Kick-off: orbital pipe welding head

Our pipeline repair crews still weld most girth joints by hand. We need an orbital MIG and flux-cored pipe welding head, push-pull version, with a hand pendant. We build and repair our own field equipment, so crews must be able to service it with hex keys and catalogue parts. Plan for 60 a year at a build cost of €8,000, umbilical excluded. We have a machine shop, and suppliers for castings, mouldings, forgings, sheet metal, gears, springs, laminates, coatings and electronics.

**It must fit**
- Pipe of 168 to 1,524 mm, on the guide rings we own: band 154 x 3 mm, 25 mm off the pipe, with a module 1.25 rack along its middle, pitch line level with the band's outer face.
- Our umbilical, 7.5 m long: 30 mm torch cable with current, gas and cooling water, 8 mm wire conduit, 4 mm tube with shielding gas at 6 bar, two control cables. The cabinet supplies 24 V drives and a 42 V puller.

**It must do**
- Travel at 600 mm/min at the weld on the smallest pipe, and stay put anywhere round the pipe when power or gas fails. Pipes lie or stand.
- Weave and steer over 45 mm at 2,000 mm/min.
- Move the torch 55 mm in height under power, at 1,200 mm/min.
- Lead or lag 12° on every pipe; tilt 8° each way.
- Carry 2.5 kg of torch and cable; weld at 250 A.
- Feed wire of 0.8 to 1.6 mm, and 18 m/min of 0.8 mm.

**Limits**
- 15 kg with pendant and torch cable; one person sets it on the ring.
- 350 mm above the pipe at work, loose hoses apart.
- Welding voltage must not reach the carriage.
- Spatter and grinding dust, under a site tent.

The designer's answer:

## Loads anywhere round the pipe

I budget 13.0 kg, of which about 11.7 kg (115 N) rides on the ring. I take its mass centre 100 mm above the band.

- Side of a 168 mm pipe: the band's radius is 112 mm, so the drive must hold 115 × 212 / 112 = 218 N, plus cable drag.
- Under the pipe: the clamps carry 115 N.
- Standing pipe: tipping loads one edge of the ring with 115 × 100 / 136 = 85 N.

## Five forks in the layout

| Question | Options | Choice |
|---|---|---|
| Ring clamps | Hand screws: four to turn while holding the head. Gas-closed: a lost supply drops it. Spring-closed, gas-opened | Springs close |
| Travel | Friction wheels: 0.15 × 400 N = 60 N, against 218 N. Pinion in the ring's rack | Pinion |
| Puller's place | In line above the torch: 15 stand-off + 140 torch + 5 nut + 202 puller = 362 mm, over the limit. Beside the deck | Beside |
| Puller's principle | 30 mm feed rolls: 191 rpm at 18 m/min, so a 46:1 gearbox. Skewed rollers whirling round the wire: no gears | Skewed rollers |
| Weave | 2 mm screw: holds itself, but reverses at 1,000 rpm in dust. Rack and 18-tooth pinion: 35 rpm | Rack |

An 8 mm aluminium deck carries everything. It weighs 1.1 kg; in steel it would weigh 3.2 kg and use up the mass allowance.

## Gripping rings of every size

Each axle end has a wheel above the band and a roller that swings in below it. Bought swing cylinders pull the rollers up with 130 N on the idle axle and 200 N on the drive axle: 660 N in all, 330 N at each edge. At 6 bar a 20 mm bore gives 188 N and a 25 mm bore 295 N, enough to start them open; the springs' force at the end of the 10 mm stroke, and the seal friction, must come from the supplier.

The cylinder must point at the pipe's centre. That takes 10° to 40° on the idle axle and 1° to 32° on the drive axle. The blocks turn on trunnions through 60° and 50°, and two M4 screws lock each. With the jaw down, the roller reaches 21 mm below the band, inside the 25 mm available.

The release button stands 26 mm to the side of the right handle's grip and 27 mm below it, within thumb reach.

## Driving round the ring

The ring pinion has 32 teeth: 32 × 1.25 = 40 mm, the same as the wheel treads, so wheels pinned to the same axle roll without scrubbing.

A 231:1 gearmotor gives 4.5 N m. Gears of 18, 48 and 36 teeth double that to 9 N m, 8 N m after losses: 8 / 0.020 = 400 N. The weakest tooth is the 18-tooth pinion's, at 667 / (7.5 × 0.3) = 296 MPa under the 12 N m peak; quenched and tempered 42CrMo4 yields at about 750 MPa. Flank pressure and fatigue are still to be worked out, and the heat treatment set. The pinion has its own bearing, which spares the gearhead's shaft. A spring brake is there to hold the head when power fails.

## Weave and height

The ram slides 51 mm on a 12 mm rail. The 141 mm rail still covers both blocks at either end, with 2 to 3 mm spare. If someone leans on the parked torch with 200 N while the weave is right out, the ram bends with 200 × 199 / 767 = 52 MPa at the front rail block, even without the rail's help; 6061-T6 yields at 240 MPa.

On a standing pipe the ram, slide and torch pull with about 46 N; the weave drive gives 80 N. Height must lift about 3.5 kg, or 34 N; its drive gives 60 N. Two 8 mm rods in ball bushings guide it, inside a shell that also shields them from spatter.

## Squaring the torch to small pipe

The torch line runs 84 mm beside the lean axis, and the drive axle sits 11 mm nearer the deck than the idle axle. The torch therefore stands square at 17° of lean on 168 mm pipe, but near 0° on 1,524 mm. I make the range -15° to +25°, in a slit clamp round a 28 mm spigot. For parking, the slotted plate turns over in the arm without coming apart.

## Pulling wire without gears

Rollers at 45° advance the wire π × 0.8 = 2.5 mm a turn, so 8,800 rpm feeds 22 m/min. Spring fingers press each roller with an estimated 145 to 170 N. A nut run to a stop sets this, so nobody has to judge it by feel. A phenolic sleeve, PTFE liner and acetal outlet keep the live wire off the motor; the phenolic arm is a second barrier.

## Materials and processes at 60 a year

A €25,000 die for the height shell, spread over three years, adds €139 to each. That is under 2% of €8,000, but what it would save in milling isn't costed; until it is, I use no moulds or dies.

| Pieces | Material | Process, and what it asks |
|---|---|---|
| Deck, hangers, gear case, clamp blocks, ram, slides, shell | 6061-T6 | Milled; rounded inside corners, few set-ups |
| Puller housing, shield, cap, cage, cover | 6061-T6 | Turned; bearing seat and spigot in one chucking |
| Axles, wheels, gears, racks, jaws | 42CrMo4 | Turned, hobbed or milled; cross pins and keys |
| Lid, tray, shelf, bracket, pendant face | 5052-H32 | Laser-cut, the first four bent |
| Lean hub, swivel discs, exit guide | Stainless 303 | Turned |
| Height idler | Phosphor bronze | Hobbed; runs without a bush |
| Torch block, puller arm, head sleeve | Phenolic laminate | Milled or turned |
| Roller head, pressure nut | Brass C360 | Turned |
| Pressure fingers | Spring steel | Laser-cut from hardened strip |
| Handles, guards | S235 rod | Bent, tapped, coated |

Motors, cylinders, rail, bearings, valve, 300 A water-cooled torch and connectors are bought. The pendant uses a stock die-cast box. Its guard rails stand above the switches.

## Leads and hoses

Two sockets with different inserts and keys cannot be crossed. Torch cable, conduit and gas tube pass the connector bracket in separate grommets. A clip on the torch cable's grommet takes the umbilical's pull. Under the cover a shelf carries the cores over the moving ram, and the lid's cable holes are open below, so it lifts off the harness.

## Building and repair

1. Valve, posts and dowels go on the deck, then the weave slide and its motor bridge.
2. Axles go in with their hangers; the travel motor, plate and gear case follow as one unit.
3. Shelf, board and lid; then connectors, handles and clamp units.
4. Height slide, torch, puller and pendant.

A clamp unit comes off once its roller, its gas tube and two screws are out; the lid has four screws.

## Against the brief

The model that follows does not yet have the second release valve and the 5 mm longer ram called for below, and can't be released without them.

- **168 to 1,524 mm pipe:** met; the blocks' 2° to 62° and -6° to 44° take in the angles above, and the lowered rollers clear the pipe by 25 - 21 = 4 mm.
- **Umbilical:** grommets of 30, 8 and 4 mm and two sockets take its five lines. The pendant needs a sixth. Question to the buyer: may it have its own cable to the cabinet?
- **Travel:** met, 762 mm/min on the smallest pipe.
- **Holding on failure:** clamps met by their springs, 660 N against 115 N under the pipe and 330 N an edge against 85 N of tipping. Travel asks 218 × 0.020 / (2 × 231) = 9.4 mN m of the motor's spring brake, which is to be tested. Height has no brake: its load puts up to 34 × 0.009 / 231 = 1.3 mN m on the motor, and I rely on brush drag; to be tested. On a standing pipe the weave would creep to its stop, as its load puts 46 × 0.009 / 128 = 3.2 mN m on the motor; a spring brake holds it, also to be tested.
- **Weave:** met, 51 mm at 2,540 mm/min.
- **Height:** met, with a stroke of 66 mm at 1,520 mm/min. On a straight arm at shortest reach the nozzle would rise only 26 mm off a 168 mm pipe, and its rim 17 mm when leaned 12° off square. The torch arm is therefore cranked to hold the slotted plate 55 - 17 = 38 mm higher, which makes these 64 and 55 mm; its foot stays low, since the guide rods' seats leave its screws no room further up. On 1,524 mm, with the plate set 20 mm down its slots, they are 80 and 65 mm.
- **Lead and lag:** met, 17° at the worst place. **Tilt:** met, 10°.
- **2.5 kg payload:** the drive forces above carry it; the grip of the hand-set clamps is to be tested. **250 A:** not shown; the torch is rated 300 A, but the supplier must confirm for what duty cycle and gas.
- **Wire:** speed met by calculation, 22 m/min of 0.8 mm. Feeding up to 1.6 mm and the pull through the umbilical are to be tested; whirling takes up to an estimated 44 N off each roller.
- **Mass:** 13.0 kg by the budget, but missed with the torch cable, to be weighed: at water's density its 7.5 m add 5.3 kg, 18.3 kg in all. Question to the buyer: does only the cable lifted with the head count? Otherwise 3.3 kg must go, plus whatever the second release valve and its lines weigh. **One-person fitting:** to be tested.
- **Height over the pipe:** met, about 280 mm when welding. With the torch fully raised the cranked arm makes it 311 + 38 = 349 mm, and leaning adds up to 8 mm on the largest pipe, and passes 350 mm from about 500 mm pipe up; there the crew sets the plate 20 mm down its slots, which leaves 337 mm at most.
- **Insulation, spatter and dust:** to be tested. The torch has one barrier, its block.
- **Field service:** missed in part. The screws take hex keys, but gland, panel nuts, gas fittings and liner nut need spanners, and pressed or glued joints need the workshop. Each wire size also needs its own finger shims, picked in 0.02 mm steps. Question to the buyer: may crews carry spanners, shims matched in the workshop, and spare units for the pressed and glued joints?
- **Cost:** not costed; the parts list must be priced against €8,000 before release. The stock box and catalogue units serve it.
- **Pinch point:** a finger needs 25 mm behind the ram clamp. With the clamp close behind the bridge, its hub washer would come within 7.9 mm of the lead box; the ram carries it 18 mm further out, which leaves 25.9 mm. Missed at the spatter tray: with the weave at its inner end, the height shell's lower edge comes within 188.5 - 16 - 152.5 = 20 mm of the tray's lip. The ram must be 5 mm longer and carry the clamp and height slide that much further out, which leaves 25 mm there.
- **Puller:** its cage alone would leave the whirling head half open; a cover on three screws closes it.
- **Release button:** missed. One push opens all four clamps and could drop the head from under a pipe. A second valve in series, by the left handle, must make it take both hands. Its place has to be worked out, as the lid leaves 22 mm beside that handle and the valve is 32 mm wide, and so have two more gas lines across the carriage. The check valve must move ahead of both valves, or the clamps could stay open with one button let go.

design.py (build123d, millimetres) builds the pieces and their assembly, and ends with product, the parts list, where each made piece names the folder of its shop programs. Its other words: bodies: what moves as one, the first standing still; joins: how the copies of a body hold; joints: a tree, each at 0 in the pose drawn; stops: copies that meet at the end of a range; couples: gears, screws, belts and cables; rolls: how it runs on the floor; cables: drawn only; order: each copy with the way it comes from, and how far; show: about six seconds of the product at work; along: threaded on before the wire is fixed; beside: lies by the product; part_of: the larger machine; yearly: how many are made in a year; spec: the ratings, loads, sizes and flows of such a product; drives: what moves each axis; tools: tool points with their payload. Part 1 of 4:

FILE: design.py
"""Orbital MIG and flux-cored pipe welding head, push-pull version, with its pendant.

x is the way of travel, y runs along the pipe toward the torch, z points away from the pipe."""
from functools import cache
from math import acos, atan2, cos, degrees, hypot, pi, radians, sin, sqrt, tan

from build123d import *


X, Y, Z = Vector(1, 0, 0), Vector(0, 1, 0), Vector(0, 0, 1)
CUT = Mode.SUBTRACT
SIDES = (-1, 1)  # rear, front

# ---------------------------------------------------------------- ISO metric screws
PITCH = {2.5: 0.45, 3: 0.5, 4: 0.7, 5: 0.8, 6: 1, 10: 1.5, 12: 1.75}
CLEAR = {2.5: 2.9, 3: 3.4, 4: 4.5, 5: 5.5, 6: 6.6}
CAP_HEAD = {2.5: 4.5, 3: 5.5, 4: 7, 5: 8.5, 6: 10}
COUNTERBORE = {3: 6.5, 4: 8, 5: 10, 6: 11}
KEY_SIZE = {2.5: 2, 3: 2.5, 4: 3, 5: 4, 6: 5}
SUNK_HEAD = 2.24  # times the thread, ISO 10642
SLIP = 0.04  # comes off the shaft in a slip or running fit
TIGHT = 0.04  # goes on the shaft in a press fit
BEARING_TIGHT = 0.01  # comes off the seat of an outer ring, and goes on the journal of an inner ring
PIN_TIGHT = 0.02  # comes off the hole for an m6 dowel
LEAD_IN = 0.5
FLAT = 0.5  # comes off a shaft where a set screw bears

# ---------------------------------------------------------------- deck
DECK_X, DECK_HALF, DECK_T, DECK_Z = (-126, 152), 94, 8, 68
NOTCH_X = 50  # the gear case stands in a notch from here to the right end
SPARE_HOLES = [(-20, -79, 5), (-53, -62, 4), (-28, -62, 4)]  # x, y, thread
HANDLE_D, HANDLE_SPAN, HANDLE_H, HANDLE_R = 8, 102, 81, 14
HANDLES = [(-121, 27), (147, 19)]

# ---------------------------------------------------------------- axles, wheels and ring clamps
RING_W, RING_T, RING_PLAY = 154, 3, 0.8  # the guide ring's band, and its play between the flanges
TREAD_D, FLANGE_D, WHEEL_HUB_D = 40, 45, 26
WHEEL_Y, WHEEL_HUB, FLANGE_W, FLANK = 49, 10, 3, 15
TREAD_W = (RING_W + RING_PLAY) / 2 - WHEEL_Y - WHEEL_HUB
SQUEEZE = 2  # an empty clamp shuts further than the ring is thick
ROLLER_D, ROLLER_W, STUD_L, STUD_PLAIN = 13, 9, 13, 5.5  # cam follower CF5
ROLLER_DROP = TREAD_D / 2 + RING_T - SQUEEZE + ROLLER_D / 2
AXLE_D, AXLE_SEAT, CROSS_PIN = 16, 14, 4
AXLE_BEARING = (12, 24, 6, 15.8)  # 6901: bore, outside, width, inner ring
HANGER_Y, HANGER_T, HANGER_R, HANGER_FOOT, HANGER_SCREW = 81, 13, 16, 8, 24
TRUNNION_D, BLOCK_SCREW_R = 30, 11  # two M4 screws in curved slots draw each clamp block on to its trunnion's face
STOP_PIN, PARK_PIN = (4, 3), (3, 2)  # diameter and reach of the pins in curved slots that end the hand settings
IDLE_TILT, DRIVE_TILT = -62, 6  # the clamp blocks, from upright
IDLE_AXLE = Vector(-55, 0, FLANGE_D / 2)
DRIVE_AXLE = Vector(100, 0, ROLLER_DROP * cos(radians(DRIVE_TILT)) + ROLLER_D / 2)
BLOCK_FOOT, JAW_T, ROD_D, ROD_END = 22, 8, 10, 8
ROD_BUSH = (10, 12, 10)
CLAMP_STROKE, PISTON_Z = 10, (16, 20)  # the jaw drops straight, then swings flat; it clears rings from 218 across
# block: inner face, thickness, width, height over the axle, seat on the trunnion, depth of the clamped face, range of tilt, the jaw's reach
# cylinder: height, bore, nose, cap, screw, its place, spring force, swing torque
IDLE_UNIT = dict(y=99, t=28, w=32, top=32, seat=(14, 7), sunk=0, swing=(IDLE_TILT, -2), reach=37,
                 cyl=32, bore=20, nose=(16, 20), cap=17, m=3, bolt=(11.5, 9.5), newtons=130, torque=0.2)
DRIVE_UNIT = dict(y=106, t=32, w=46, top=60, seat=(TRUNNION_D, 8), sunk=8, swing=(-6, 44), reach=46,
                  cyl=31, bore=25, nose=(20, 36), cap=26, m=4, bolt=(18, 11), newtons=200, torque=0.35)
IDLE_PORT, IDLE_VENT, DRIVE_PORT = (0, 22), (-4, 7), (-8, 23)  # across and up the cylinder's side
DRIVE_VENT = (DRIVE_PORT[0], IDLE_VENT[1])  # below the port, into the chamber under the piston

# ---------------------------------------------------------------- travel drive, module 1
TRAVEL_MOTOR = Vector(81, 75, 105)  # the middle of the gearhead's face
TRAVEL_TEETH = (18, 48, 36)  # motor, idler, axle
RING_MODULE, RING_TEETH, RING_FACE, RING_BORE = 1.25, 32, 12, AXLE_D + 0.03  # the pinion that runs in the ring's rack
GEAR_Y, GEAR_FACE, GEAR_SEAT = 94.5, 7.5, AXLE_BEARING[0]
AXLE_KEY, PINION_KEY = (4, 10, 2.5, 1.8), (2, 14, 1.2, 1)  # DIN 6885: side, length, depth in the shaft and in the hub
PINION_BEARING = (15, 24, 5, 17.9)  # 6802: takes the tooth load off the gearhead's shaft
PLATE_X, PLATE_TOP, PLATE_T, TRAVEL_PCD = (56, 150), 147, 6, 28
PLATE_RIB_X, PLATE_RIB_H = (134, 142), 8
PLATE_FEET = [(x, TRAVEL_MOTOR.Y + PLATE_T / 2) for x in (73, 141)]
PLATE_DOWELS = [(66, 92), (120, 102)]  # x, z; they hold the gearhead in line with the pinion's bearing
CASE_X, CASE_Z, CASE_R, CASE_EDGE, GEAR_COVER_T, GEAR_ROOM = (60, 132), (52, 122), 22.5, 6, 11.5, 8.5
CASE_SCREWS_X = (CASE_X[0] + CASE_EDGE, CASE_X[1] - CASE_EDGE)
CASE_SCREWS_Z = (DECK_Z - DECK_T / 2, CASE_Z[1] - CASE_EDGE)
IDLER_PIN, IDLER_BUSH = 8, (8, 10, 6)  # the bush is burnished to 8.04 once it is pressed in
BACKLASH = 0.08

# ---------------------------------------------------------------- weave slide
WEAVE = (-16, 35)  # the inner end leaves 29 between the bridge and the ram clamp, where the liner lies
COVER_X, COVER_Y, COVER_H, LID_T, SIDE_T = (-95, 54), (-54, 51), 33, 1.5, 10
SIDE_XS = (COVER_X[0] + SIDE_T / 2, COVER_X[1] - SIDE_T / 2)
COVER_MID = sum(COVER_Y) / 2
SIDE_L, LID_SCREW_Y, SIDE_SCREW_Y = 98, 40, 26
GLAND_AT, FRONT_HOLES = (33, 15), [(36, 15), (-55, 7)]  # x, and height over the deck
GLAND_HOLE, FRONT_HOLE_D, FRONT_SLOT = 12.2, 8, 6  # the holes are open below, so that the lid lifts off the harness
RAM_X, RAM_Y, RAM_T, RAM_Z = (-18, 28), (-28.5, 155), 10, 81
RAIL_X, RAIL_L, RAIL_BLOCKS = 9, 141, (26, 76)
RAIL_W, BLOCK_W, RAIL_END = 12, 27, RAM_Y[0] + RAIL_L  # MGN12 rail and two MGN12C blocks
RAM_RIB = 2  # the rack and the rail butt against it
DOWEL_D, BRIDGE_DOWELS = 4, [(-67, 78), (-43, 67)]
BLOCK_DOWELS = [(RAIL_X + (BLOCK_W + DOWEL_D) / 2, y) for y in RAIL_BLOCKS]  # the blocks butt against them
RAIL_HOLES = [RAM_Y[0] + 8 + 25 * i for i in range(6)]
BLOCK_HOLES, BLOCK_THREAD, BLOCK_SUNK = [(a * 10, b * 7.5) for a in SIDES for b in SIDES], 3.5, 3
WEAVE_MOTOR, WEAVE_TEETH, WEAVE_PCD = Vector(-25, 80, 99), 18, 19
WEAVE_RACK = dict(gaps=(-12, 7), ends=(-39.5, 27.5), back=11, face=8, screws=(-33.5, 20.5))
WEAVE_RACK_X = WEAVE_MOTOR.X + WEAVE_TEETH / 2
RACK_SCREW_X = 5.5
BRIDGE_X, BRIDGE_Y, BRIDGE_LEG, BRIDGE_ROOF = (-74, 25), (62, 94), -38, 7
BRIDGE_SCREWS, BRIDGE_SUNK = [(-67, 69), (-67, 87)], 8
SWITCH_AT, SWITCH_HOLE = (-55, 78), 6.2
SWITCH_ROOM, SWITCH_ROOF, SWITCH_WAY = (16, 11), 3, (7, 9)  # its pocket in the bridge's leg, and the notch for its lead
LEAD_BOX_AT, LEAD_BOX = (11.5, 78), (27, 30, 19)
LEAD_BOX_SCREWS = [(9, s * 10.5) for s in SIDES]
LEAD_PORT, LEAD_SIDE_Y = (-3.5, 9.5, 12), 4  # x, z and size of the hole in its back; the like hole toward the motor
LEAD_PLUG, LEAD_PLUGS_X = (4.5, 11, 9.5), (-4, 1.5)  # weave motor, height motor
STOP_AT, POST_D = (-11, -23.5), 6
POSTS = [(STOP_AT[0], STOP_AT[1] + end + s * (CAP_HEAD[4] + POST_D) / 2) for s, end in zip(SIDES, WEAVE)]
TRAY_X, TRAY_Y, TRAY_T, TRAY_SIDE, TRAY_LIP = (-22, 34), (80, 152.5), 1.5, 21, 15
TRAY_SCREWS = [(-12, 87), (25, 87)]
SHELF_X, SHELF_Y, SHELF_T, SHELF_H = (-38, 30.5, 43), (-30, 32), 1.2, 25.5  # its free end, the outside of its web, its toe
SHELF_SCREWS = [(38, -18), (38, 20)]
POT_AT, POT_STROKE, POT_L, POT_SCREW = (-29, -3), 60, 76, 42
BOARD_AT, BOARD, BOARD_HOLE, SPACER_H = (-61, -2), (42, 84, 1.6), (17, 38), 6
WIPER_Y = POT_AT[1] - sum(WEAVE) / 2
BOARD_HOLES = [(a * BOARD_HOLE[0], b * BOARD_HOLE[1]) for a in SIDES for b in SIDES]
BOARD_PLUGS = {"J1": (0, -26), "J2": (0, 26), "J3": (0, 12), "J4": (0, -13), "J5": (-12, 0)}

# ---------------------------------------------------------------- lead and lag, height slide
PIVOT, LEAN = Vector(3, 18, 120), -8  # its y leaves a finger room between the lead box and the hub washer
LEAD_LAG = (-15, 25)  # the torch stands square to a 168 pipe at 17, and has 15 of lead or lag there at 10 and 24
CLAMP_Y, CLAMP_T, CLAMP_TOP, CLAMP_SCREW_X, SLIT = 121, 16, 19, 19, 1.5
CLAMP_FEET = (-14, 11.5)
SPIGOT_D, HUB_D, HUB_T, HUB_PILOT, HUB_DOWEL = 28, 44, 7, (16, 2), (0, -18.5)
HUB_WASHER, HUB_PLAY = (34, 4), 0.1  # keeps the hub in its clamp when that is slack
NECK_Y, NECK_HALF, NECK_T, NECK_Z, NECK_POCKET = CLAMP_Y + CLAMP_T + HUB_T, 18, 31.5, (-22, 40), 13
NECK_SCREWS = [(6, -11), (6, 17)]
CLIP_AT, CLIP_BORE, CLIP_REACH = (158, 20), 6.4, 9  # y and z of the screw of the clip for the height motor's leads
HEIGHT_TEETH, HEIGHT_PCD, HEIGHT_FACE = (18, 30), 17, 7
HEIGHT_MOTOR, HEIGHT_IDLER_Y, HEIGHT_IDLER_BORE = (157, 12), 170, 6.03
HEIGHT_IDLER = (HEIGHT_IDLER_Y, HEIGHT_MOTOR[1] + sqrt((sum(HEIGHT_TEETH) / 2) ** 2 - (HEIGHT_IDLER_Y - HEIGHT_MOTOR[0]) ** 2))
HEIGHT_GEAR_X = -12.5  # where the teeth begin
MOUNT_T, MOUNT_W, MOUNT_Z, MOUNT_SCREWS = 3, 26, (-14, 38), [(151, -8), (164, -8), (148, 27)]
SLIDER_Y, SLIDER_HALF, SLIDER_T, SLIDER_Z = 171, 44, 18, (-18, 53)
GUIDE_X, GUIDE_Y, GUIDE_D, BUSHING = 34, 180, 8, (8, 15, 24)  # LM8UU
HEIGHT_RANGE, RING_CORD, RING_STRETCH = (-50, 16), 2, 0.5  # O-rings on the rods cushion the ends
SHELL_Y, SHELL_HALF, SHELL_T, SHELL_Z = 170.5, 52, 24, (-52, 121)
SHELL_WALL, SHELL_FLOOR, SHELL_CORNER, SHELL_ROUND, SHELL_NOTCH = 4, 4.5, 8, 5, (57, 85, 10)
LEDGES = (SLIDER_Z[0] - HEIGHT_RANGE[1] - RING_CORD, SLIDER_Z[1] - HEIGHT_RANGE[0] + RING_CORD)
GUIDE_SCREWS = (LEDGES[0] - 4.5, LEDGES[1] + 4.5)
GUIDE_ENDS = (LEDGES[0] - 9, LEDGES[1] + 9)
HEIGHT_RACK = dict(gaps=(-7, 18), ends=(-33, 68), back=5, face=8, screws=(-28, 63))
HEIGHT_RACK_X, HEIGHT_RACK_Y = HEIGHT_GEAR_X + HEIGHT_FACE / 2, HEIGHT_IDLER_Y + HEIGHT_TEETH[1] / 2

# ---------------------------------------------------------------- torch bracket and torch
ARM_X, ARM_Z, ARM_T, ARM_L, ARM_H = 31, 66, 8, 55, 28
ARM_CRANK, ARM_LEG = 38, 24  # how far the plate's seat stands above the foot, and the depth of the leg between them
SLOT_PITCH, SLOT_W = 14, 5.5
PARK_SPIGOT, PARK_D, PARK_T, PARK_PIN_R = 22, 36, 5, 14.5  # the plate's screws go into a disc that turns in the arm
SWIVEL_Y, SWIVEL_Z, DISC_D, DISC_T, DISC_SPIGOT, DISC_SCREW, SWIVEL_BORE = 232.5, 136, 30, 8, 14, 9.5, 6.4
SLOTTED_T, SLOTTED_W, SLOTTED_Z, SLOTS_Z = 6, 33, (15, 152), (26, 112)
TORCH_BLOCK, TORCH_BLOCK_AT = (45, 40, 33), (23, 7, -13)  # its size; the bore's foot, from the swivel
TORCH_D, TORCH_FLAT, TORCH_SCREW_X, TORCH_PORT_Z, TORCH_SCREW_Z, TORCH_BORE = 26, 9.5, 5.5, 14, 16, 8
NOZZLE_Z, NOZZLE_L, NOZZLE_BORE, NOZZLE_THREAD = 88, 52, 16, (22, 1, 14)
LINER_THREAD, LINER_NUT = (10, 1, 6), (12, 5)  # size, pitch and length; across flats and height: the collet nut in the torch's foot
TILT, TILT_PIN_R = 10, 11

# ---------------------------------------------------------------- wire puller
PULLER_AT, PULLER_YAW, PULLER_REAR = Vector(-216, -16, 102), -4, -75
PULLER_D, BAND_D, BAND_L, HOUSING_END, STATOR_D = 68, 72, 16, 95, 60
STATOR_Z, BAND_SPIGOT, FRONT_WALL, SHAFT_D, SHAFT_BORE = (36, 81), 10, 84, 12, 6
PULLER_BEARING, SHOULDER_D = (10, 22, 6, 13.8), 18  # 6900
CAGE_Z, NOSE_END, CAGE_TURN, RADIAL_SCREWS, CAGE_SCREW_Z = (88, 168), 185, 42, (-45, 0, 45), 91.5
COVER_ANGLES = (135, 180, 225)  # the screws of the cover that closes the cage
CAP_D, CAP_L, CAP_SCREW_R, LEAD_HOLE, LEAD_HOLE_D = 62, 17, 27.5, (13, -12), 7
CAP_SCREWS = [(CAP_SCREW_R * cos(radians(a)), CAP_SCREW_R * sin(radians(a))) for a in (20, 110, 200, 290)]
WIRE_D, FEED_ROLLER, SKEW = 1.2, (3, 10, 4, 5.2), 45  # the rollers are 623 bearings
HEAD_Z, HEAD_BODY, HEAD_FLATS, HEAD_THREAD, HEAD_STOP = (97, 156), 129, (23.6, 18), (22, 1, 111, 121), (23.4, 123.5)
SHAFT_END, HEAD_SCREW_Z, CARRIER_Z, CARRIER_D, CARRIER_FOOT, LEAF_SCREW_Z = 112, 104, 139, 14, 2, 151.5
SLEEVE_D, SLEEVE_WALL, HEAD_MOUTH = 14, 2, (10, 125)
GUIDE_BORE, GUIDE_CONE, GUIDE_LINER_D, GUIDE_LINER_END = 2.2, 60, 4, 127.5  # the wire's way up to the rollers and on from them
EXIT_D, EXIT_TIGHT, EXIT_MOUTH, EXIT_Z, EXIT_COLLAR = 6, 0.03, 5, 146.5, (8, 1.5)
LEAF, SHIM = (8, 30, 1), 1  # the shim is 0.7, 1 or 1.25 for wire of 0.8, 1.2 or 1.6, picked in steps of 0.02 to suit the head
CROWN = (2.5, 0.6)  # the pip in the middle of a carrier, on which the finger bears
NUT_L, NUT_THREAD, NUT_CONE, NUT_TURNS = 12, 7, (26.7, 28.7), 3
NUT_Z = HEAD_STOP[1] - NUT_THREAD - NUT_TURNS * HEAD_THREAD[1]
LEAF_X = HEAD_FLATS[0] / 2 + SHIM
OUTLET_D, OUTLET_L, OUTLET_SPIGOT, OUTLET_MOUTH = 50, 10, 16, 4.5
NOSE_SCREWS, LINER_D, LINER_SCREW_Z = [(0, s * 17) for s in SIDES], 5, CAGE_Z[1] - 4
RING_CLAMP_Y, RING_CLAMP_T, RING_CLAMP_D, RING_SLIT_Z, RING_SCREW = -33, 20, 78, -8, (46, -1)
KNUCKLE, PULLER_ARM_T, PULLER_ARM_END, PULLER_ARM_SCREWS = (56, -21), 13, 116, (99.5, 110.5)

# ---------------------------------------------------------------- gas and connectors
VALVE_AT, VALVE, VALVE_SCREWS = (121, 41), (32, 32, 44), [(-11, 11), (11, -11)]
VALVE_IN_Z, VALVE_OUT, LEFT_TEE = 25, (7, 9), (-108, -4)
VALVE_GUARD, VALVE_BUTTON = (17, 22, 12), (16, 10)  # the button lies 2 under its guard
UNION_AT, UNION_ARM, UNION_T, UNION_SCREWS = (132, -50), 18, 9, [(s * 7.5, -7.5) for s in SIDES]  # under the deck
BRACKET_AT, BRACKET_T, BRACKET_R, BRACKET_LEAN = (170, -66.5), 3, 4, 18
BRACKET_W, BRACKET_FOOT, BRACKET_LEG, BRACKET_NOTCH = 67, 42, 83, (28, 6)
BRACKET_SCREWS = [(-32, -18), (-32, 18)]
SOCKET_S, SOCKET_PITCH, SOCKET_HOLE, SOCKET_SCREW = 65, 33, 25.5, 12.3  # the flange of MIL-DTL-26482, shell 16
TORCH_CABLE_D, CONDUIT_D, TUBE_D = 30, 8, 4
HOSE_HOLES = [(29, 3, 35), (36, -25, 11), (42, 27, 7)]  # up the leg, across, diameter: torch cable, wire conduit, gas tube

# ---------------------------------------------------------------- pendant
PENDANT_AT, PENDANT_TURN = (42, -295), -15
BOX, BOX_WALL, BOX_CORNER, BOX_DRAFT, FACE_T = (188, 120, 79), 2.5, 6, 1, 3
FACE_SCREWS = [(a * 88.5, b * 54.5) for a in (-1, 0, 1) for b in SIDES]
BOOTS = [(-68, s * 26) for s in SIDES]
BUTTONS = [(-30, s * 27.5) for s in SIDES]  # start, stop
TOGGLES = [(2, t) for t in (-36, -12, 12, 36)]
KNOBS = [(57, -33), (42, 0), (57, 33)]
TICK_ANGLES, TICK_R, TICK = [(135, 180, 225), (135, 165, 195, 225), (135, 180, 225)], (14, 17), 0.3  # trim, level, trim
BUTTON_HOLE, TOGGLE_HOLE, KNOB_HOLE = 22.3, 12.2, 10.2
GUARD_D, GUARD_H, GUARD_R, SIDE_GUARD, END_GUARD = 6, 38, 10, (3, 53, 150), (-85, 92)
OUTLET_Z, OUTLET_HOLE, OUTLET_SCREW = 38, 37, 17.45  # MIL-DTL-5015, shell 24


# ================================================================ features
HOLES, PROFILES = [], []  # the hole table and the turned outline of the piece being built


def facing(point, out, x=None):
    """A place whose z points out of the work."""
    return Location(Plane(origin=point, z_dir=out, x_dir=x))


def polar(r, angle, z=0):
    return Vector(r * cos(radians(angle)), r * sin(radians(angle)), z)


def sink_round(points, out, d, depth):
    with Locations(*[facing(p, out) for p in points]):
        Cylinder(d / 2, depth, align=(Align.CENTER, Align.CENTER, Align.MAX), mode=CUT)


def hole(kind, points, out, d, depth, through=True, **more):
    HOLES.extend(dict(kind=kind, at=Vector(p), out=Vector(out), d=d, depth=depth, through=through, **more) for p in points)
    sink_round(points, out, d, depth)


def drilled(points, out, d, depth, through=True):
    hole("drill", points, out, d, depth, through)


def reamed(points, out, d, depth, through=True):
    hole("ream", points, out, d, depth, through)
    if not through:
        sink_round(points, out, round(d - 0.2, 1), depth + 0.6)


def dowelled(points, out, d, depth, through=True):
    reamed(points, out, d - PIN_TIGHT, depth, through)


def tapped(points, out, m, depth, through=False):
    """A coarse thread; a blind one is drilled three pitches deeper."""
    core = depth if through else depth + 3 * PITCH[m]
    hole("tap", points, out, m, depth, through, core=core)
    if not through:
        sink_round(points, out, round(m - PITCH[m], 2), core)


def counterbored(points, out, m, depth, sunk):
    hole("drill", points, out, CLEAR[m], depth, counterbore=(COUNTERBORE[m], sunk))
    sink_round(points, out, COUNTERBORE[m], sunk)


def countersunk(points, out, m, depth):
    top = SUNK_HEAD * m
    hole("drill", points, out, CLEAR[m], depth, countersink=top)
    with Locations(*[facing(p, out) for p in points]):
        Cone(1, top / 2, top / 2 - 1, align=(Align.CENTER, Align.CENTER, Align.MAX), mode=CUT)


def lead_in(points, out, d):
    """The chamfer at the mouth of a seat."""
    HOLES.extend(dict(kind="chamfer", at=Vector(p), out=Vector(out), d=d, inside=True) for p in points)
    with Locations(*[facing(p, out) for p in points]):
        Cone(d / 2 - LEAD_IN, d / 2 + LEAD_IN, 2 * LEAD_IN, align=(Align.CENTER, Align.CENTER, Align.MAX), mode=CUT)


def seat(points, out, d, depth, through=False):
    """A bored H7 seat with its lead-in."""
    hole("bore", points, out, d, depth, through)
    lead_in(points, out, d)


def slab(xs, ys, zs, r=0, along=Axis.Z, mode=Mode.ADD):
    """A block between limits, its edges along one axis rounded."""
    with BuildPart(mode=Mode.PRIVATE) as raw:
        with Locations((min(xs), min(ys), min(zs))):
            Box(*(abs(b - a) for a, b in (xs, ys, zs)), align=Align.MIN)
        if r:
            fillet(raw.edges().filter_by(along), r)
    add(raw.part, mode=mode)


def boss(point, out, d, length, sides=0, mode=Mode.ADD):
    """A round, or a polygon d across its flats, standing on a point."""
    with BuildSketch(Plane(facing(point, out))) as outline:
        RegularPolygon(d / 2, sides, major_radius=False) if sides else Circle(d / 2)
    extrude(outline.sketch, length, dir=out, mode=mode)


def turn(profile, mode=Mode.ADD):
    """Revolves (diameter, z) points about z."""
    PROFILES.append(profile)
    with BuildSketch(Plane.XZ) as half:
        with BuildLine():
            Polyline(*[(d / 2, z) for d, z in profile], close=True)
        make_face()
    revolve(half.sketch, Axis.Z, mode=mode)


def steps(*lengths, bore=0, edge=LEAD_IN):
    """The profile of (diameter, from, to) lengths in a row, with outer corners and bore mouths chamfered."""
    points = []
    for k, (d, z0, z1) in enumerate(lengths):
        before = lengths[k - 1][0] if k else 0
        after = lengths[k + 1][0] if k + 1 < len(lengths) else 0
        for z, other, way in ((z0, before, 1), (z1, after, -1)):
            ramp = 0 < d - other < 0.1  # leads a bearing onto its journal
            points += [(d - 2 * edge, z), (d, z + way * edge)][::way] if edge and d - other > 2.5 * edge else [(d, z + way * ramp / 2)]
    z0, z1 = lengths[0][1], lengths[-1][2]
    if bore and edge:
        return points + [(bore + 2 * edge, z1), (bore, z1 - edge), (bore, z0 + edge), (bore + 2 * edge, z0)]
    return points + [(bore, z1), (bore, z0)]


def curved_slot(plane, pin, r, start, sweep, play=0.1):
    """The way of a stop pin or a screw, sunk into the plane; its ends stop the sweep."""
    short = degrees((play - 0.1) / 2 / r)
    with BuildSketch(plane) as slot:
        with BuildLine() as path:
            CenterArc((0, 0), r, start + short, sweep - 2 * short)
        SlotArc(path.edge(), pin[0] + play)
    extrude(slot.sketch, pin[1] + 0.5, dir=-plane.z_dir, mode=CUT)


def folded(plane, middle, t, length):
    """Sheet of thickness t, folded along a line through its middle; the inside radius is t."""
    with BuildSketch(plane) as section:
        with BuildLine():
            FilletPolyline(*middle, radius=1.5 * t)
        trace(line_width=t)
    extrude(section.sketch, length, dir=plane.z_dir)


def grooves(d, *places):
    """Seams and grip rings round a part that stands on z."""
    for z in places:
        turn(steps((d + 1, z - 0.4, z + 0.4), bore=d - 0.8, edge=0), CUT)


def flutes(d, z0, z1, count=16):
    with Locations((0, 0, (z0 + z1) / 2)):
        with PolarLocations(d / 2 + 0.7, count):
            Cylinder(1.5, z1 - z0, mode=CUT)


def funnel(mouth):
    """The length of a cone that leads the wire into a guide's bore."""
    return (mouth - GUIDE_BORE) / 2 / tan(radians(GUIDE_CONE / 2))


def about(half):
    return -half, half


def across(y):
    """A sketch plane at y with x to the right and z up; it extrudes toward -y."""
    return Plane.XZ.offset(-y)


def involute_teeth(module, count):
    """The outline of a 20 degree spur gear with one tooth on +x."""
    pitch, alpha = module * count / 2, radians(20)
    base, tip, root = pitch * cos(alpha), pitch + module, pitch - 1.25 * module

    def half(r):
        phi = acos(min(base / r, 1))
        return degrees((pi * module - BACKLASH) / (4 * pitch) + tan(alpha) - alpha - tan(phi) + phi)

    start = max(base, root)
    radii = (start, (2 * start + tip) / 3 + 0.2 * module, tip)
    with BuildSketch() as outline:
        with BuildLine():
            for k in range(count):
                mid, foot = 360 * k / count, half(start)
                for s in SIDES:
                    ThreePointArc(*[polar(r, mid + s * half(r)) for r in radii])
                    if start > root:
                        Line(polar(root, mid + s * foot), polar(start, mid + s * foot))
                ThreePointArc(*[polar(tip, mid + s * half(tip)) for s in (-1, 0, 1)])
                ThreePointArc(polar(root, mid + foot), polar(root, mid + 180 / count), polar(root, mid + 360 / count - foot))
        make_face()
    return outline.sketch


def hob(module, count, z0, z1):
    """Cuts the tooth gaps into a turned blank."""
    with BuildSketch(Plane.XY.offset(z0)) as gaps:
        Circle(module * (count / 2 + 2))
        add(involute_teeth(module, count), mode=CUT)
    extrude(gaps.sketch, z1 - z0, dir=Z, mode=CUT)


def keyway(bore, key, z0, z1):
    slab((0, bore / 2 + key[3]), about(key[0] / 2), (z0, z1), mode=CUT)


def gear_blank(module, count):
    return module * (count + 2)


def idler_place():
    """Where the travel idler meshes with both of its neighbours, from the drive axle."""
    near, far = (TRAVEL_TEETH[1] + TRAVEL_TEETH[2]) / 2, (TRAVEL_TEETH[0] + TRAVEL_TEETH[1]) / 2
    dx, dz = TRAVEL_MOTOR.X - DRIVE_AXLE.X, TRAVEL_MOTOR.Z - DRIVE_AXLE.Z
    span = hypot(dx, dz)
    angle = atan2(dz, dx) - acos((near ** 2 + span ** 2 - far ** 2) / (2 * near * span))
    return near * cos(angle), near * sin(angle)


def from_axle(x, z):
    return x - DRIVE_AXLE.X, z - DRIVE_AXLE.Z


IDLER_AT, MOTOR_AT = idler_place(), from_axle(TRAVEL_MOTOR.X, TRAVEL_MOTOR.Z)
CASE_SCREWS = [from_axle(x, z) for z in CASE_SCREWS_Z for x in CASE_SCREWS_X]
YAWED = Pos(PULLER_AT) * Rot(0, 0, PULLER_YAW)
PULLER_ARM_Y = RING_CLAMP_Y - RING_CLAMP_T / 2
ARM_FEET = [(YAWED * Pos(x, PULLER_ARM_Y, 0)).position for x in PULLER_ARM_SCREWS]
HANGER_FEET = [(x + a * HANGER_SCREW, s * (HANGER_Y + HANGER_T / 2)) for x, s in ((IDLE_AXLE.X, -1), (IDLE_AXLE.X, 1), (DRIVE_AXLE.X, -1)) for a in SIDES]
HANDLE_FEET = [(x, y + s * HANDLE_SPAN / 2) for x, y in HANDLES for s in SIDES]
SIDE_FEET = [(x, COVER_MID + s * SIDE_SCREW_Y) for x in SIDE_XS for s in SIDES]
RAIL_FEET = [(RAIL_X + a, y + b) for y in RAIL_BLOCKS for a, b in BLOCK_HOLES]
POT_FEET = [(POT_AT[0], POT_AT[1] + s * POT_SCREW) for s in SIDES]
GUARD_FEET = [(SIDE_GUARD[0] + a * SIDE_GUARD[2] / 2, b * SIDE_GUARD[1]) for a in SIDES for b in SIDES] + [(END_GUARD[0], s * END_GUARD[1] / 2) for s in SIDES]


def shifted(centre, offsets):
    return [(centre[0] + a, centre[1] + b) for a, b in offsets]


def level(points, z):
    return [(x, y, z) for x, y, *_ in points]


# ================================================================ carriage
@cache
def make_deck():
    """Origin on the top face."""
    with BuildPart() as deck:
        with BuildSketch():
            Polygon((DECK_X[0], -DECK_HALF), (DECK_X[1], -DECK_HALF), (DECK_X[1], HANGER_Y), (NOTCH_X, HANGER_Y), (NOTCH_X, DECK_HALF), (DECK_X[0], DECK_HALF), align=None)
        extrude(amount=-DECK_T)
        corners = deck.edges().filter_by(Axis.Z)
        fillet(corners.sort_by_distance((NOTCH_X, HANGER_Y, 0))[0], 5.5)
        fillet([e for e in deck.edges().filter_by(Axis.Z) if e.center().X in DECK_X], 2)
        tapped(level(HANGER_FEET + shifted(BRACKET_AT, BRACKET_SCREWS) + BRIDGE_SCREWS + [LEFT_TEE], 0), Z, 5, DECK_T, True)
        dowelled(level(POSTS, 0), Z, POST_D, DECK_T)
        dowelled(level(BLOCK_DOWELS + BRIDGE_DOWELS, 0), Z, DOWEL_D, DECK_T)
        tapped(level(POT_FEET + shifted(BOARD_AT, BOARD_HOLES) + SHELF_SCREWS + TRAY_SCREWS + shifted(UNION_AT, UNION_SCREWS), 0), Z, 3, DECK_T, True)
        for x, y, m in SPARE_HOLES:
            tapped([(x, y, 0)], Z, m, DECK_T, True)
        drilled(level(HANDLE_FEET + ARM_FEET, 0), Z, CLEAR[5], DECK_T)
        drilled(level(SIDE_FEET + shifted(VALVE_AT, VALVE_SCREWS), 0), Z, CLEAR[4], DECK_T)
        drilled(level(PLATE_FEET, 0), Z, CLEAR[3], DECK_T)
        counterbored(level(RAIL_FEET, -DECK_T), -Z, 3, DECK_T, BLOCK_SUNK)
        drilled(level([VALVE_AT], 0), Z, 14, DECK_T)  # for the valve's exhaust
        tapped([(x, HANGER_Y, -DECK_T / 2) for x in CASE_SCREWS_X], Y, 4, 11.5)
    return deck.part


def block_screws(unit, side, y):
    """The two screws of a clamp block, in its hanger; they stand in the middle of their slots at half of the tilt."""
    p = polar(BLOCK_SCREW_R, -side * sum(unit["swing"]) / 2)
    return [(s * p.X, y, s * p.Y) for s in SIDES]


def trunnion(y0, unit, sides, thread, through=False):
    """The boss on which a clamp block is set and clamped, from y0 outward; a rear and a front block use different holes."""
    face, (d, deep) = unit["y"] - HANGER_Y, unit["seat"]
    end = face + (unit["sunk"] or deep - 0.5)
    boss((0, y0, 0), Y, TRUNNION_D - SLIP, face - y0)
    boss((0, face, 0), Y, d - SLIP, end - LEAD_IN - face)
    with Locations(facing((0, end - LEAD_IN, 0), Y)):
        Cone((d - SLIP) / 2, (d - SLIP) / 2 - LEAD_IN, LEAD_IN, align=(Align.CENTER, Align.CENTER, Align.MIN))
    HOLES.append(dict(kind="chamfer", at=Vector(0, end, 0), out=Y, d=d - SLIP, inside=False))
    tapped([p for s in sides for p in block_screws(unit, s, face + unit["sunk"])], Y, 4, thread, through)


def hanger(axle, unit, sides, thread):
    """Origin on the axle, at the inner face."""
    top = DECK_Z - DECK_T - axle.Z
    with BuildPart() as part:
        with BuildSketch(across(HANGER_T)) as outline:
            Circle(HANGER_R)
            Rectangle(2 * HANGER_R, top, align=(Align.CENTER, Align.MIN))
            with Locations((0, top)):
                Rectangle(2 * HANGER_SCREW + 12, HANGER_FOOT, align=(Align.CENTER, Align.MAX))
            fillet([v for v in outline.vertices() if abs(abs(v.X) - HANGER_R) < 0.01 and abs(v.Y - top + HANGER_FOOT) < 0.01], 3.2)
        extrude(amount=HANGER_T)
        trunnion(HANGER_T, unit, sides, thread)
        seat([(0, 0, 0)], -Y, AXLE_BEARING[1] - BEARING_TIGHT, AXLE_BEARING[2])
        sink_round([(0, 0, 0)], -Y, AXLE_BEARING[1] - 4, AXLE_BEARING[2] + 1)  # clears the inner ring
        drilled([(s * HANGER_SCREW, HANGER_T / 2, top) for s in SIDES], Z, CLEAR[5], HANGER_FOOT)
    return part.part


@cache
def make_idle_hanger():
    return hanger(IDLE_AXLE, IDLE_UNIT, SIDES, 7.5)


@cache
def make_drive_hanger():
    return hanger(DRIVE_AXLE, DRIVE_UNIT, SIDES[:1], 11.5)


def case_outline(y):
    """The gear case and its cover: a block that tapers to a round about the axle."""
    (x0, z0), (x1, z1) = from_axle(CASE_X[0], CASE_Z[0]), from_axle(CASE_X[1], CASE_Z[1])
    left, right = (polar(CASE_R, degrees(atan2(z0, x) + s * acos(CASE_R / hypot(x, z0)))) for x, s in ((x0, 1), (x1, -1)))
    with BuildSketch(across(y)) as outline:
        with BuildLine():
            FilletPolyline(right, (x1, z0), (x1, z1), (x0, z1), (x0, z0), left, radius=CASE_EDGE)
            ThreePointArc(left, (0, -CASE_R), right)
        make_face()
    return outline.sketch


@cache
def make_gear_case():
    """Carries the bearings of the drive axle's front end and of the travel pinion. Origin on the axle, at the inner face."""
    with BuildPart() as case:
        extrude(case_outline(0), HANGER_T, dir=Y)
        seat([(0, 0, 0)], -Y, AXLE_BEARING[1] - BEARING_TIGHT, AXLE_BEARING[2])
        sink_round([(0, 0, 0)], -Y, AXLE_BEARING[1] - 4, HANGER_T)
        seat([(MOTOR_AT[0], HANGER_T, MOTOR_AT[1])], Y, PINION_BEARING[1] - BEARING_TIGHT, PINION_BEARING[2])
        sink_round([(MOTOR_AT[0], 0, MOTOR_AT[1])], -Y, PINION_BEARING[1] - 3, HANGER_T)
        dowelled([(IDLER_AT[0], 0, IDLER_AT[1])], -Y, IDLER_PIN, HANGER_T)
        reamed([(x, HANGER_T, z) for x, z in (from_axle(*p) for p in PLATE_DOWELS)], Y, DOWEL_D + 0.02, HANGER_T)
        drilled([(x, 0, z) for x, z in CASE_SCREWS], -Y, CLEAR[4], HANGER_T)
    return case.part


@cache
def make_gear_cover():
    """Same origin as the gear case."""
    outer = HANGER_T + GEAR_COVER_T
    with BuildPart() as cover:
        extrude(case_outline(HANGER_T), GEAR_COVER_T, dir=Y)
        with BuildSketch(across(HANGER_T + GEAR_ROOM)):
            for centre, count in zip((MOTOR_AT, IDLER_AT, (0, 0)), TRAVEL_TEETH):
                with Locations(centre):
                    Circle(gear_blank(1, count) / 2 + 1)
        extrude(amount=GEAR_ROOM, mode=CUT)
        trunnion(outer, DRIVE_UNIT, SIDES[1:], DRIVE_UNIT["y"] + DRIVE_UNIT["sunk"] - HANGER_Y - HANGER_T - GEAR_ROOM, True)
        reamed([(IDLER_AT[0], HANGER_T + GEAR_ROOM, IDLER_AT[1])], -Y, IDLER_PIN + 0.02, GEAR_COVER_T - GEAR_ROOM)
        counterbored([(x, outer, z) for x, z in CASE_SCREWS], Y, 4, GEAR_COVER_T, 4.5)
    return cover.part


TRAVEL_FACE_SCREWS = [polar(TRAVEL_PCD / 2, a) for a in (45, 135, 225, 315)]


@cache
def make_motor_plate():
    """Origin on the travel motor's axis, at the face that it bears on."""
    x, z = TRAVEL_MOTOR.X, TRAVEL_MOTOR.Z
    with BuildPart() as plate:
        slab([v - x for v in PLATE_X], (0, PLATE_T), (DECK_Z - z, PLATE_TOP - z), 3, Axis.Y)
        slab([v - x for v in PLATE_RIB_X], (PLATE_T, PLATE_T + PLATE_RIB_H), (DECK_Z - z, PLATE_TOP - z))
        seat([(0, PLATE_T, 0)], Y, 18, PLATE_T, True)  # the gearhead's pilot
        dowelled([(u - x, PLATE_T, v - z) for u, v in PLATE_DOWELS], Y, DOWEL_D, PLATE_T)
        countersunk([(p.X, PLATE_T, p.Y) for p in TRAVEL_FACE_SCREWS], Y, 3, PLATE_T)
        tapped([(v - x, PLATE_T, CASE_SCREWS_Z[1] - z) for v in CASE_SCREWS_X], Y, 4, PLATE_T, True)
        tapped([(v - x, PLATE_T / 2, DECK_Z - z) for v, _ in PLATE_FEET], -Z, 3, 6)
    return plate.part


WHEEL_PIN_Y = WHEEL_Y + WHEEL_HUB / 2
RING_PIN_Y = RING_FACE / 2 + WHEEL_HUB / 2
AXLE_END = GEAR_Y + GEAR_FACE


def axle(*beyond):
    """Along z, origin in the middle."""
    journal, end = AXLE_BEARING[0] + BEARING_TIGHT, HANGER_Y + AXLE_BEARING[2] + 0.5
    turn(steps((journal, -end, -HANGER_Y), (AXLE_SEAT - SLIP, -HANGER_Y, -WHEEL_Y), (AXLE_D, -WHEEL_Y, WHEEL_Y), (AXLE_SEAT - SLIP, WHEEL_Y, HANGER_Y), (journal, HANGER_Y, end), *((d, end, y) for d, y in beyond)))
    dowelled([(AXLE_SEAT / 2, 0, s * WHEEL_PIN_Y) for s in SIDES], X, CROSS_PIN, AXLE_SEAT)


@cache
def make_idle_axle():
    with BuildPart() as part:
        axle()
    return part.part


@cache
def make_drive_axle():
    with BuildPart() as part:
        axle((GEAR_SEAT - SLIP, AXLE_END))
        dowelled([(AXLE_D / 2, 0, RING_PIN_Y)], X, CROSS_PIN, AXLE_D)
        with BuildSketch(Plane.YZ.offset(GEAR_SEAT / 2 - AXLE_KEY[2])):  # DIN 6885 keyseat, open at the end
            with Locations((0, AXLE_END)):
                SlotOverall(2 * AXLE_KEY[1], AXLE_KEY[0], rotation=90)
        extrude(amount=AXLE_KEY[0], mode=CUT)
    return part.part


@cache
def make_wheel():
    """The tread rides on the ring, the flange guides on its edge."""
    flange, end, recess, floor = WHEEL_HUB + TREAD_W, WHEEL_HUB + TREAD_W + FLANGE_W, TREAD_D - 8, WHEEL_HUB + 7
    lean = ((FLANGE_D - TREAD_D) / 2 - LEAD_IN) * tan(radians(FLANK))
    with BuildPart() as wheel:
        outside = steps((WHEEL_HUB_D, 0, WHEEL_HUB), (TREAD_D, WHEEL_HUB, flange), (FLANGE_D, flange + lean, end))[:-2]
        turn(outside + [(recess, end), (recess, floor), (AXLE_SEAT, floor), (AXLE_SEAT, LEAD_IN), (AXLE_SEAT + 2 * LEAD_IN, 0)])
        dowelled([(WHEEL_HUB_D / 2, 0, WHEEL_HUB / 2)], X, CROSS_PIN, WHEEL_HUB_D)
    return wheel.part


@cache
def make_ring_pinion():
    with BuildPart() as gear:
        turn(steps((gear_blank(RING_MODULE, RING_TEETH), *about(RING_FACE / 2)), (WHEEL_HUB_D, RING_FACE / 2, RING_FACE / 2 + WHEEL_HUB), bore=RING_BORE, edge=0.3))
        hob(RING_MODULE, RING_TEETH, *about(RING_FACE / 2))
        dowelled([(WHEEL_HUB_D / 2, 0, RING_PIN_Y)], X, CROSS_PIN, WHEEL_HUB_D)
    return gear.part


@cache
def make_axle_gear():
    with BuildPart() as gear:
        turn(steps((gear_blank(1, TRAVEL_TEETH[2]), 0, GEAR_FACE), bore=GEAR_SEAT, edge=0.3))
        hob(1, TRAVEL_TEETH[2], 0, GEAR_FACE)
        keyway(GEAR_SEAT, AXLE_KEY, 0, GEAR_FACE)
    return gear.part


@cache
def make_travel_idler():
    with BuildPart() as gear:
        turn(steps((gear_blank(1, TRAVEL_TEETH[1]), 0, GEAR_FACE), bore=IDLER_BUSH[1], edge=0.3))
        hob(1, TRAVEL_TEETH[1], 0, GEAR_FACE)
    return gear.part


# teeth, face, bore, hub diameter, hub length; set screw, and its place from the teeth
TRAVEL_PINION = (TRAVEL_TEETH[0], GEAR_FACE, 8, PINION_BEARING[0] + BEARING_TIGHT, 10.5)
WEAVE_PINION = (WEAVE_TEETH, 7, 6, 13, 11, 3, 7)
HEIGHT_PINION = (HEIGHT_TEETH[0], HEIGHT_FACE, 4, 13, 5.3, 3, 2.7)


def pinion(count, face, bore, hub_d, hub_l, m=0, screw=0):
    """The teeth stand on z = 0 and the hub hangs below; a set screw bears on the shaft's flat, or else a key drives it."""
    with BuildPart() as gear:
        turn(steps((hub_d, -hub_l, 0), (gear_blank(1, count), 0, face), bore=bore, edge=0.3))
        hob(1, count, 0, face)
        if m:
            tapped([(-hub_d / 2, 0, -screw)], -X, m, (hub_d - bore) / 2 + 0.8, True)
        else:
            keyway(bore, PINION_KEY, -hub_l, face)
    return gear.part


@cache
def make_travel_pinion():
    return pinion(*TRAVEL_PINION)


@cache
def make_weave_pinion():
    return pinion(*WEAVE_PINION)


@cache
def make_height_pinion():
    return pinion(*HEIGHT_PINION)


def clamp_block(unit):
    """Origin on the axle, at the inner face; y points outward, the cylinder stands on top."""
    t, w, top, mid, sweep = unit["t"], unit["w"], unit["top"], unit["t"] / 2, unit["swing"][1] - unit["swing"][0]
    with BuildPart() as block:
        slab(about(w / 2), (0, t), (-BLOCK_FOOT, top))
        chamfer(block.edges().filter_by(Axis.Y).group_by(Axis.Z)[0], 6)
        seat([(0, 0, 0)], -Y, *unit["seat"])
        for middle in (0, 180):
            curved_slot(Plane(facing((0, t, 0), Y, X)), (4, t), BLOCK_SCREW_R, middle - sweep / 2, sweep, CLEAR[4] - 4)
        seat([(0, mid, top)], Z, unit["nose"][0], unit["nose"][1] + 1)
        reamed([(0, mid, top)], Z, ROD_BUSH[1], top + BLOCK_FOOT)
        tapped([(s * unit["bolt"][0], mid + s * unit["bolt"][1], top) for s in SIDES], Z, unit["m"], 10.5)
    return block.part


@cache
def make_idle_block():
    return clamp_block(IDLE_UNIT)


@cache
def make_drive_block():
    return clamp_block(DRIVE_UNIT)


def jaw_arm(reach):
    """Swings under the ring's edge with its roller. Origin on the piston rod, level with the roller's axis."""
    plain = STUD_PLAIN + 0.5
    with BuildPart() as jaw:
        with BuildSketch(Plane.XY.offset(-JAW_T / 2)):
            with BuildLine():
                Polyline((7, 0), (5, -reach), (-5, -reach), (-7, 0))
                ThreePointArc((-7, 0), (0, 7), (7, 0))
            make_face()
        extrude(amount=JAW_T, dir=Z)
        reamed([(0, 0, JAW_T / 2)], Z, ROD_END, JAW_T)
        dowelled([(7, 0, 0)], X, 3, 14)
        reamed([(0, -reach, 0)], -Y, 5, plain, False)  # seats the plain shank of the CF5's stud
        tapped([(0, plain - reach, 0)], -Y, 5, STUD_L + 1.5 - plain)
    return jaw.part


@cache
def make_jaw():
    return jaw_arm(DRIVE_UNIT["reach"])


@cache
def make_short_jaw():
    return jaw_arm(IDLE_UNIT["reach"])


def loop_of_rod(d, span, height, r, m):
    """A U of rod along y, its tapped ends on z = 0."""
    with BuildPart() as rod:
        with BuildLine() as path:
            FilletPolyline((0, -span / 2, 0), (0, -span / 2, height), (0, span / 2, height), (0, span / 2, 0), radius=r)
        with BuildSketch():
            with Locations((0, -span / 2)):
                Circle(d / 2)
        sweep(path=path.wire())
        tapped([(0, s * span / 2, 0) for s in SIDES], -Z, m, 2.2 * m)
    return rod.part


@cache
def make_handle():
    return loop_of_rod(HANDLE_D, HANDLE_SPAN, HANDLE_H, HANDLE_R, 5)


BRACKET_BEND = 90 - BRACKET_LEAN
BRACKET_SETBACK = (BRACKET_R + BRACKET_T) * tan(radians(BRACKET_BEND / 2))
BRACKET_UP, BRACKET_OUT = Vector(sin(radians(BRACKET_LEAN)), 0, cos(radians(BRACKET_LEAN))), Vector(cos(radians(BRACKET_LEAN)), 0, -sin(radians(BRACKET_LEAN)))
SOCKETS = [(SOCKET_S, s * SOCKET_PITCH / 2) for s in SIDES]
SOCKET_SCREWS = [(s + a * SOCKET_SCREW, y + b * SOCKET_SCREW) for s, y in SOCKETS for a in SIDES for b in SIDES]


def on_leg(points):
    return [BRACKET_UP * s + Y * y for s, y in points]


@cache
def make_connector_bracket():
    """Origin where the underside of the foot meets the outer face of the leg."""
    t, half = BRACKET_T, BRACKET_W / 2
    with BuildPart() as bracket:
        with BuildSketch(across(half)) as side:
            top, inner = BRACKET_UP * BRACKET_LEG, -t * tan(radians(BRACKET_BEND / 2))
            corners = [(-BRACKET_FOOT, 0), (0, 0), (top.X, top.Z), (top.X - t * BRACKET_OUT.X, top.Z - t * BRACKET_OUT.Z), (inner, t), (-BRACKET_FOOT, t)]
            Polygon(*corners, align=None)
            fillet(side.vertices().sort_by_distance((0, 0, 0))[0], BRACKET_R + t)
            fillet(side.vertices().sort_by_distance((inner, t, 0))[0], BRACKET_R)
        extrude(amount=BRACKET_W)
        slab((-BRACKET_FOOT, BRACKET_NOTCH[0] - BRACKET_FOOT), (half - BRACKET_NOTCH[1], half), (0, t), mode=CUT)  # clears the handle
        sink_round(level(BRACKET_SCREWS, t), Z, CLEAR[5], t)
        sink_round(on_leg(SOCKETS), BRACKET_OUT, SOCKET_HOLE, t)
        for *place, d in HOSE_HOLES:
            sink_round(on_leg([place]), BRACKET_OUT, d, t)
        tapped(on_leg(SOCKET_SCREWS), BRACKET_OUT, 3, t, True)
    return bracket.part


# ================================================================ weave slide
@cache
def make_cover_side():
    """Origin in the middle of its foot."""
    top = COVER_H - LID_T
    with BuildPart() as side:
        slab(about(SIDE_T / 2), about(SIDE_L / 2), (0, top))
        tapped([(0, s * LID_SCREW_Y, top) for s in SIDES], Z, 3, 8)
        tapped([(0, s * SIDE_SCREW_Y, 0) for s in SIDES], -Z, 4, 10)
    return side.part

LID_SKIRT, LID_NOTCH = 0.5, (RAM_X[0] - 1.5, RAM_X[1] + 1.5, RAM_Z + RAM_T + 1 - DECK_Z)
LID_SCREWS = [(x, COVER_MID + s * LID_SCREW_Y) for x in SIDE_XS for s in SIDES]
LID_HOLES = [(-1, *GLAND_AT, GLAND_HOLE, GLAND_HOLE), *((1, *p, FRONT_HOLE_D, FRONT_SLOT) for p in FRONT_HOLES)]  # skirt, x, z, hole, slot


@cache
def make_cover_lid():
    """Origin on the deck."""
    with BuildPart() as lid:
        slab(COVER_X, COVER_Y, (LID_SKIRT, COVER_H))
        fillet(lid.edges().filter_by(Axis.X).group_by(Axis.Z)[-1], 2 * LID_T)
        slab(COVER_X, (COVER_Y[0] + LID_T, COVER_Y[1] - LID_T), (-COVER_H, COVER_H - LID_T), LID_T, Axis.X, CUT)
        slab(LID_NOTCH[:2], (COVER_Y[1] - LID_T, COVER_Y[1]), (0, LID_NOTCH[2]), mode=CUT)
        sink_round(level(LID_SCREWS, COVER_H), Z, CLEAR[3], LID_T)
        for side, x, z, d, slot in LID_HOLES:
            y = COVER_Y[side > 0]
            sink_round([(x, y, z)], Y * side, d, LID_T)
            slab((x - slot / 2, x + slot / 2), (y, y - side * LID_T), (0, z), mode=CUT)
    return lid.part


@cache
def make_cable_shelf():
    """Carries the harness over the ram. Origin on the deck."""
    (end, web, toe), t = SHELF_X, SHELF_T
    with BuildPart() as shelf:
        folded(across(SHELF_Y[1]), [(end, SHELF_H - t / 2), (web - t / 2, SHELF_H - t / 2), (web - t / 2, t / 2), (toe, t / 2)], t, SHELF_Y[1] - SHELF_Y[0])
        sink_round(level(SHELF_SCREWS, t), Z, CLEAR[3], t)
    return shelf.part


TRAY_FLOOR = (TRAY_X[0] + 2 * TRAY_T, TRAY_X[1] - 2 * TRAY_T)
TRAY_SIDE_Y, TRAY_LIP_X = (DECK_HALF + 0.5, TRAY_Y[1] - 3 * TRAY_T), (TRAY_FLOOR[0] + TRAY_T, TRAY_FLOOR[1] - TRAY_T)


@cache
def make_spatter_tray():
    """Shields the rail and the rack from the arc where they run out past the deck. Origin on the deck's underside."""
    t = TRAY_T
    left, right, front = TRAY_X[0] + t / 2, TRAY_X[1] - t / 2, TRAY_Y[1] - t / 2
    with BuildPart() as tray:
        slab(TRAY_FLOOR, (TRAY_Y[0], TRAY_Y[1] - 2 * t), (-t, 0))
        folded(across(TRAY_SIDE_Y[1]), [(left, TRAY_SIDE), (left, -t / 2), (right, -t / 2), (right, TRAY_SIDE)], t, TRAY_SIDE_Y[1] - TRAY_SIDE_Y[0])
        folded(Plane.YZ.offset(TRAY_LIP_X[0]), [(DECK_HALF, -t / 2), (front, -t / 2), (front, TRAY_LIP)], t, TRAY_LIP_X[1] - TRAY_LIP_X[0])
        sink_round(level(TRAY_SCREWS, 0), Z, CLEAR[3], t)
    return tray.part


WEAVE_RACK_SCREWS = [(WEAVE_RACK_X + RACK_SCREW_X, WEAVE_MOTOR.Y + y) for y in WEAVE_RACK["screws"]]
CLAMP_SCREWS = [(PIVOT.X + x, PIVOT.Y + CLAMP_Y + CLAMP_T / 2) for x in CLAMP_FEET]


@cache
def make_ram():
    """Origin on the underside."""
    with BuildPart() as ram:
        slab(RAM_X, RAM_Y, (0, RAM_T), 2)
        slab((WEAVE_RACK_X + WEAVE_RACK["back"], RAIL_X - RAIL_W / 2), (RAM_Y[0], RAIL_END), (-RAM_RIB, 0))
        tapped([(RAIL_X, y, 0) for y in RAIL_HOLES] + level(WEAVE_RACK_SCREWS, 0), -Z, 3, 6.5)
        tapped(level([STOP_AT], 0), -Z, 4, RAM_T, True)
        drilled(level(CLAMP_SCREWS, 0), -Z, CLEAR[5], RAM_T)
        tapped([(RAM_X[0], WIPER_Y, RAM_T / 2)], -X, 3, 7)
    return ram.part


def rack(gaps, ends, back, face, screws):
    """Module 1, along y, its pitch line on the y axis, its teeth toward -x and a gap at y = 0."""
    slope, half = tan(radians(20)), (pi + BACKLASH) / 4
    slab((-1, back), ends, about(face / 2))
    with BuildSketch(Plane.XY.offset(-face / 2)) as cuts:
        with Locations(*[(0, k * pi) for k in range(gaps[0], gaps[1] + 1)]):
            Polygon((-1, -half - slope), (1.25, 1.25 * slope - half), (1.25, half - 1.25 * slope), (-1, half + slope), align=None)
    extrude(cuts.sketch, face, dir=Z, mode=CUT)


@cache
def make_weave_rack():
    with BuildPart() as part:
        rack(**WEAVE_RACK)
        drilled([(RACK_SCREW_X, y, WEAVE_RACK["face"] / 2) for y in WEAVE_RACK["screws"]], Z, CLEAR[3], WEAVE_RACK["face"])
    return part.part


@cache
def make_height_rack():
    with BuildPart() as part:
        rack(**HEIGHT_RACK)
        tapped([(HEIGHT_RACK["back"], y, 0) for y in HEIGHT_RACK["screws"]], X, 3, HEIGHT_RACK["back"] + 1, True)
    return part.part


WEAVE_FACE_SCREWS = [polar(WEAVE_PCD / 2, a) for a in (90, 270)]
BRIDGE_H = WEAVE_MOTOR.Z - DECK_Z


@cache
def make_weave_bridge():
    """Holds the weave motor over the ram. Origin on the deck."""
    under, motor, (x, y) = BRIDGE_H - BRIDGE_ROOF, Vector(WEAVE_MOTOR.X, WEAVE_MOTOR.Y, 0), SWITCH_AT
    with BuildPart() as bridge:
        slab(BRIDGE_X, BRIDGE_Y, (0, BRIDGE_H), 2)
        slab((BRIDGE_LEG, BRIDGE_X[1]), BRIDGE_Y, (0, under), mode=CUT)
        slab([x + v for v in about(SWITCH_ROOM[0] / 2)], [y + v for v in about(SWITCH_ROOM[1] / 2)], (0, BRIDGE_H - SWITCH_ROOF), 3.2, mode=CUT)
        slab([x + v for v in about(SWITCH_WAY[0] / 2)], (BRIDGE_Y[0], y), (0, SWITCH_WAY[1]), mode=CUT)
        drilled([(x, y, BRIDGE_H)], Z, SWITCH_HOLE, SWITCH_ROOF)
        reamed(level(BRIDGE_DOWELS, 0), -Z, DOWEL_D + 0.02, 7, False)
        seat([motor + Z * under], -Z, 10, BRIDGE_ROOF, True)  # the gearhead's pilot
        countersunk([motor + p + Z * under for p in WEAVE_FACE_SCREWS], -Z, 3, BRIDGE_ROOF)
        counterbored(level(BRIDGE_SCREWS, BRIDGE_H), Z, 5, BRIDGE_H, BRIDGE_SUNK)
        tapped(level(shifted(LEAD_BOX_AT, LEAD_BOX_SCREWS), under), -Z, 3, BRIDGE_ROOF, True)
    return bridge.part


@cache
def make_lead_box():
    """Covers the plugs of the weave and height motors. Origin in the middle of its open side."""
    w, l, h = LEAD_BOX
    with BuildPart() as box:
        slab(about(w / 2), about(l / 2), (0, h), 2)
        slab((2 - w / 2, 4.5), about(l / 2 - 2), (0, h - 2), 3.2, mode=CUT)
        counterbored(level(LEAD_BOX_SCREWS, h), Z, 3, h, 4)
        drilled([(LEAD_PORT[0], -l / 2, LEAD_PORT[1])], -Y, LEAD_PORT[2], 4)
        drilled([(-w / 2, LEAD_SIDE_Y, LEAD_PORT[1])], -X, LEAD_PORT[2], 2.5)
    return box.part


@cache
def make_terminal_board():
    """Spreads the control cable to the two slide motors, the potentiometer and the direction switch."""
    with BuildPart() as board:
        slab(about(BOARD[0] / 2), about(BOARD[1] / 2), (0, BOARD[2]))
        sink_round(level(BOARD_HOLES, BOARD[2]), Z, 3.2, BOARD[2])
    return board.part
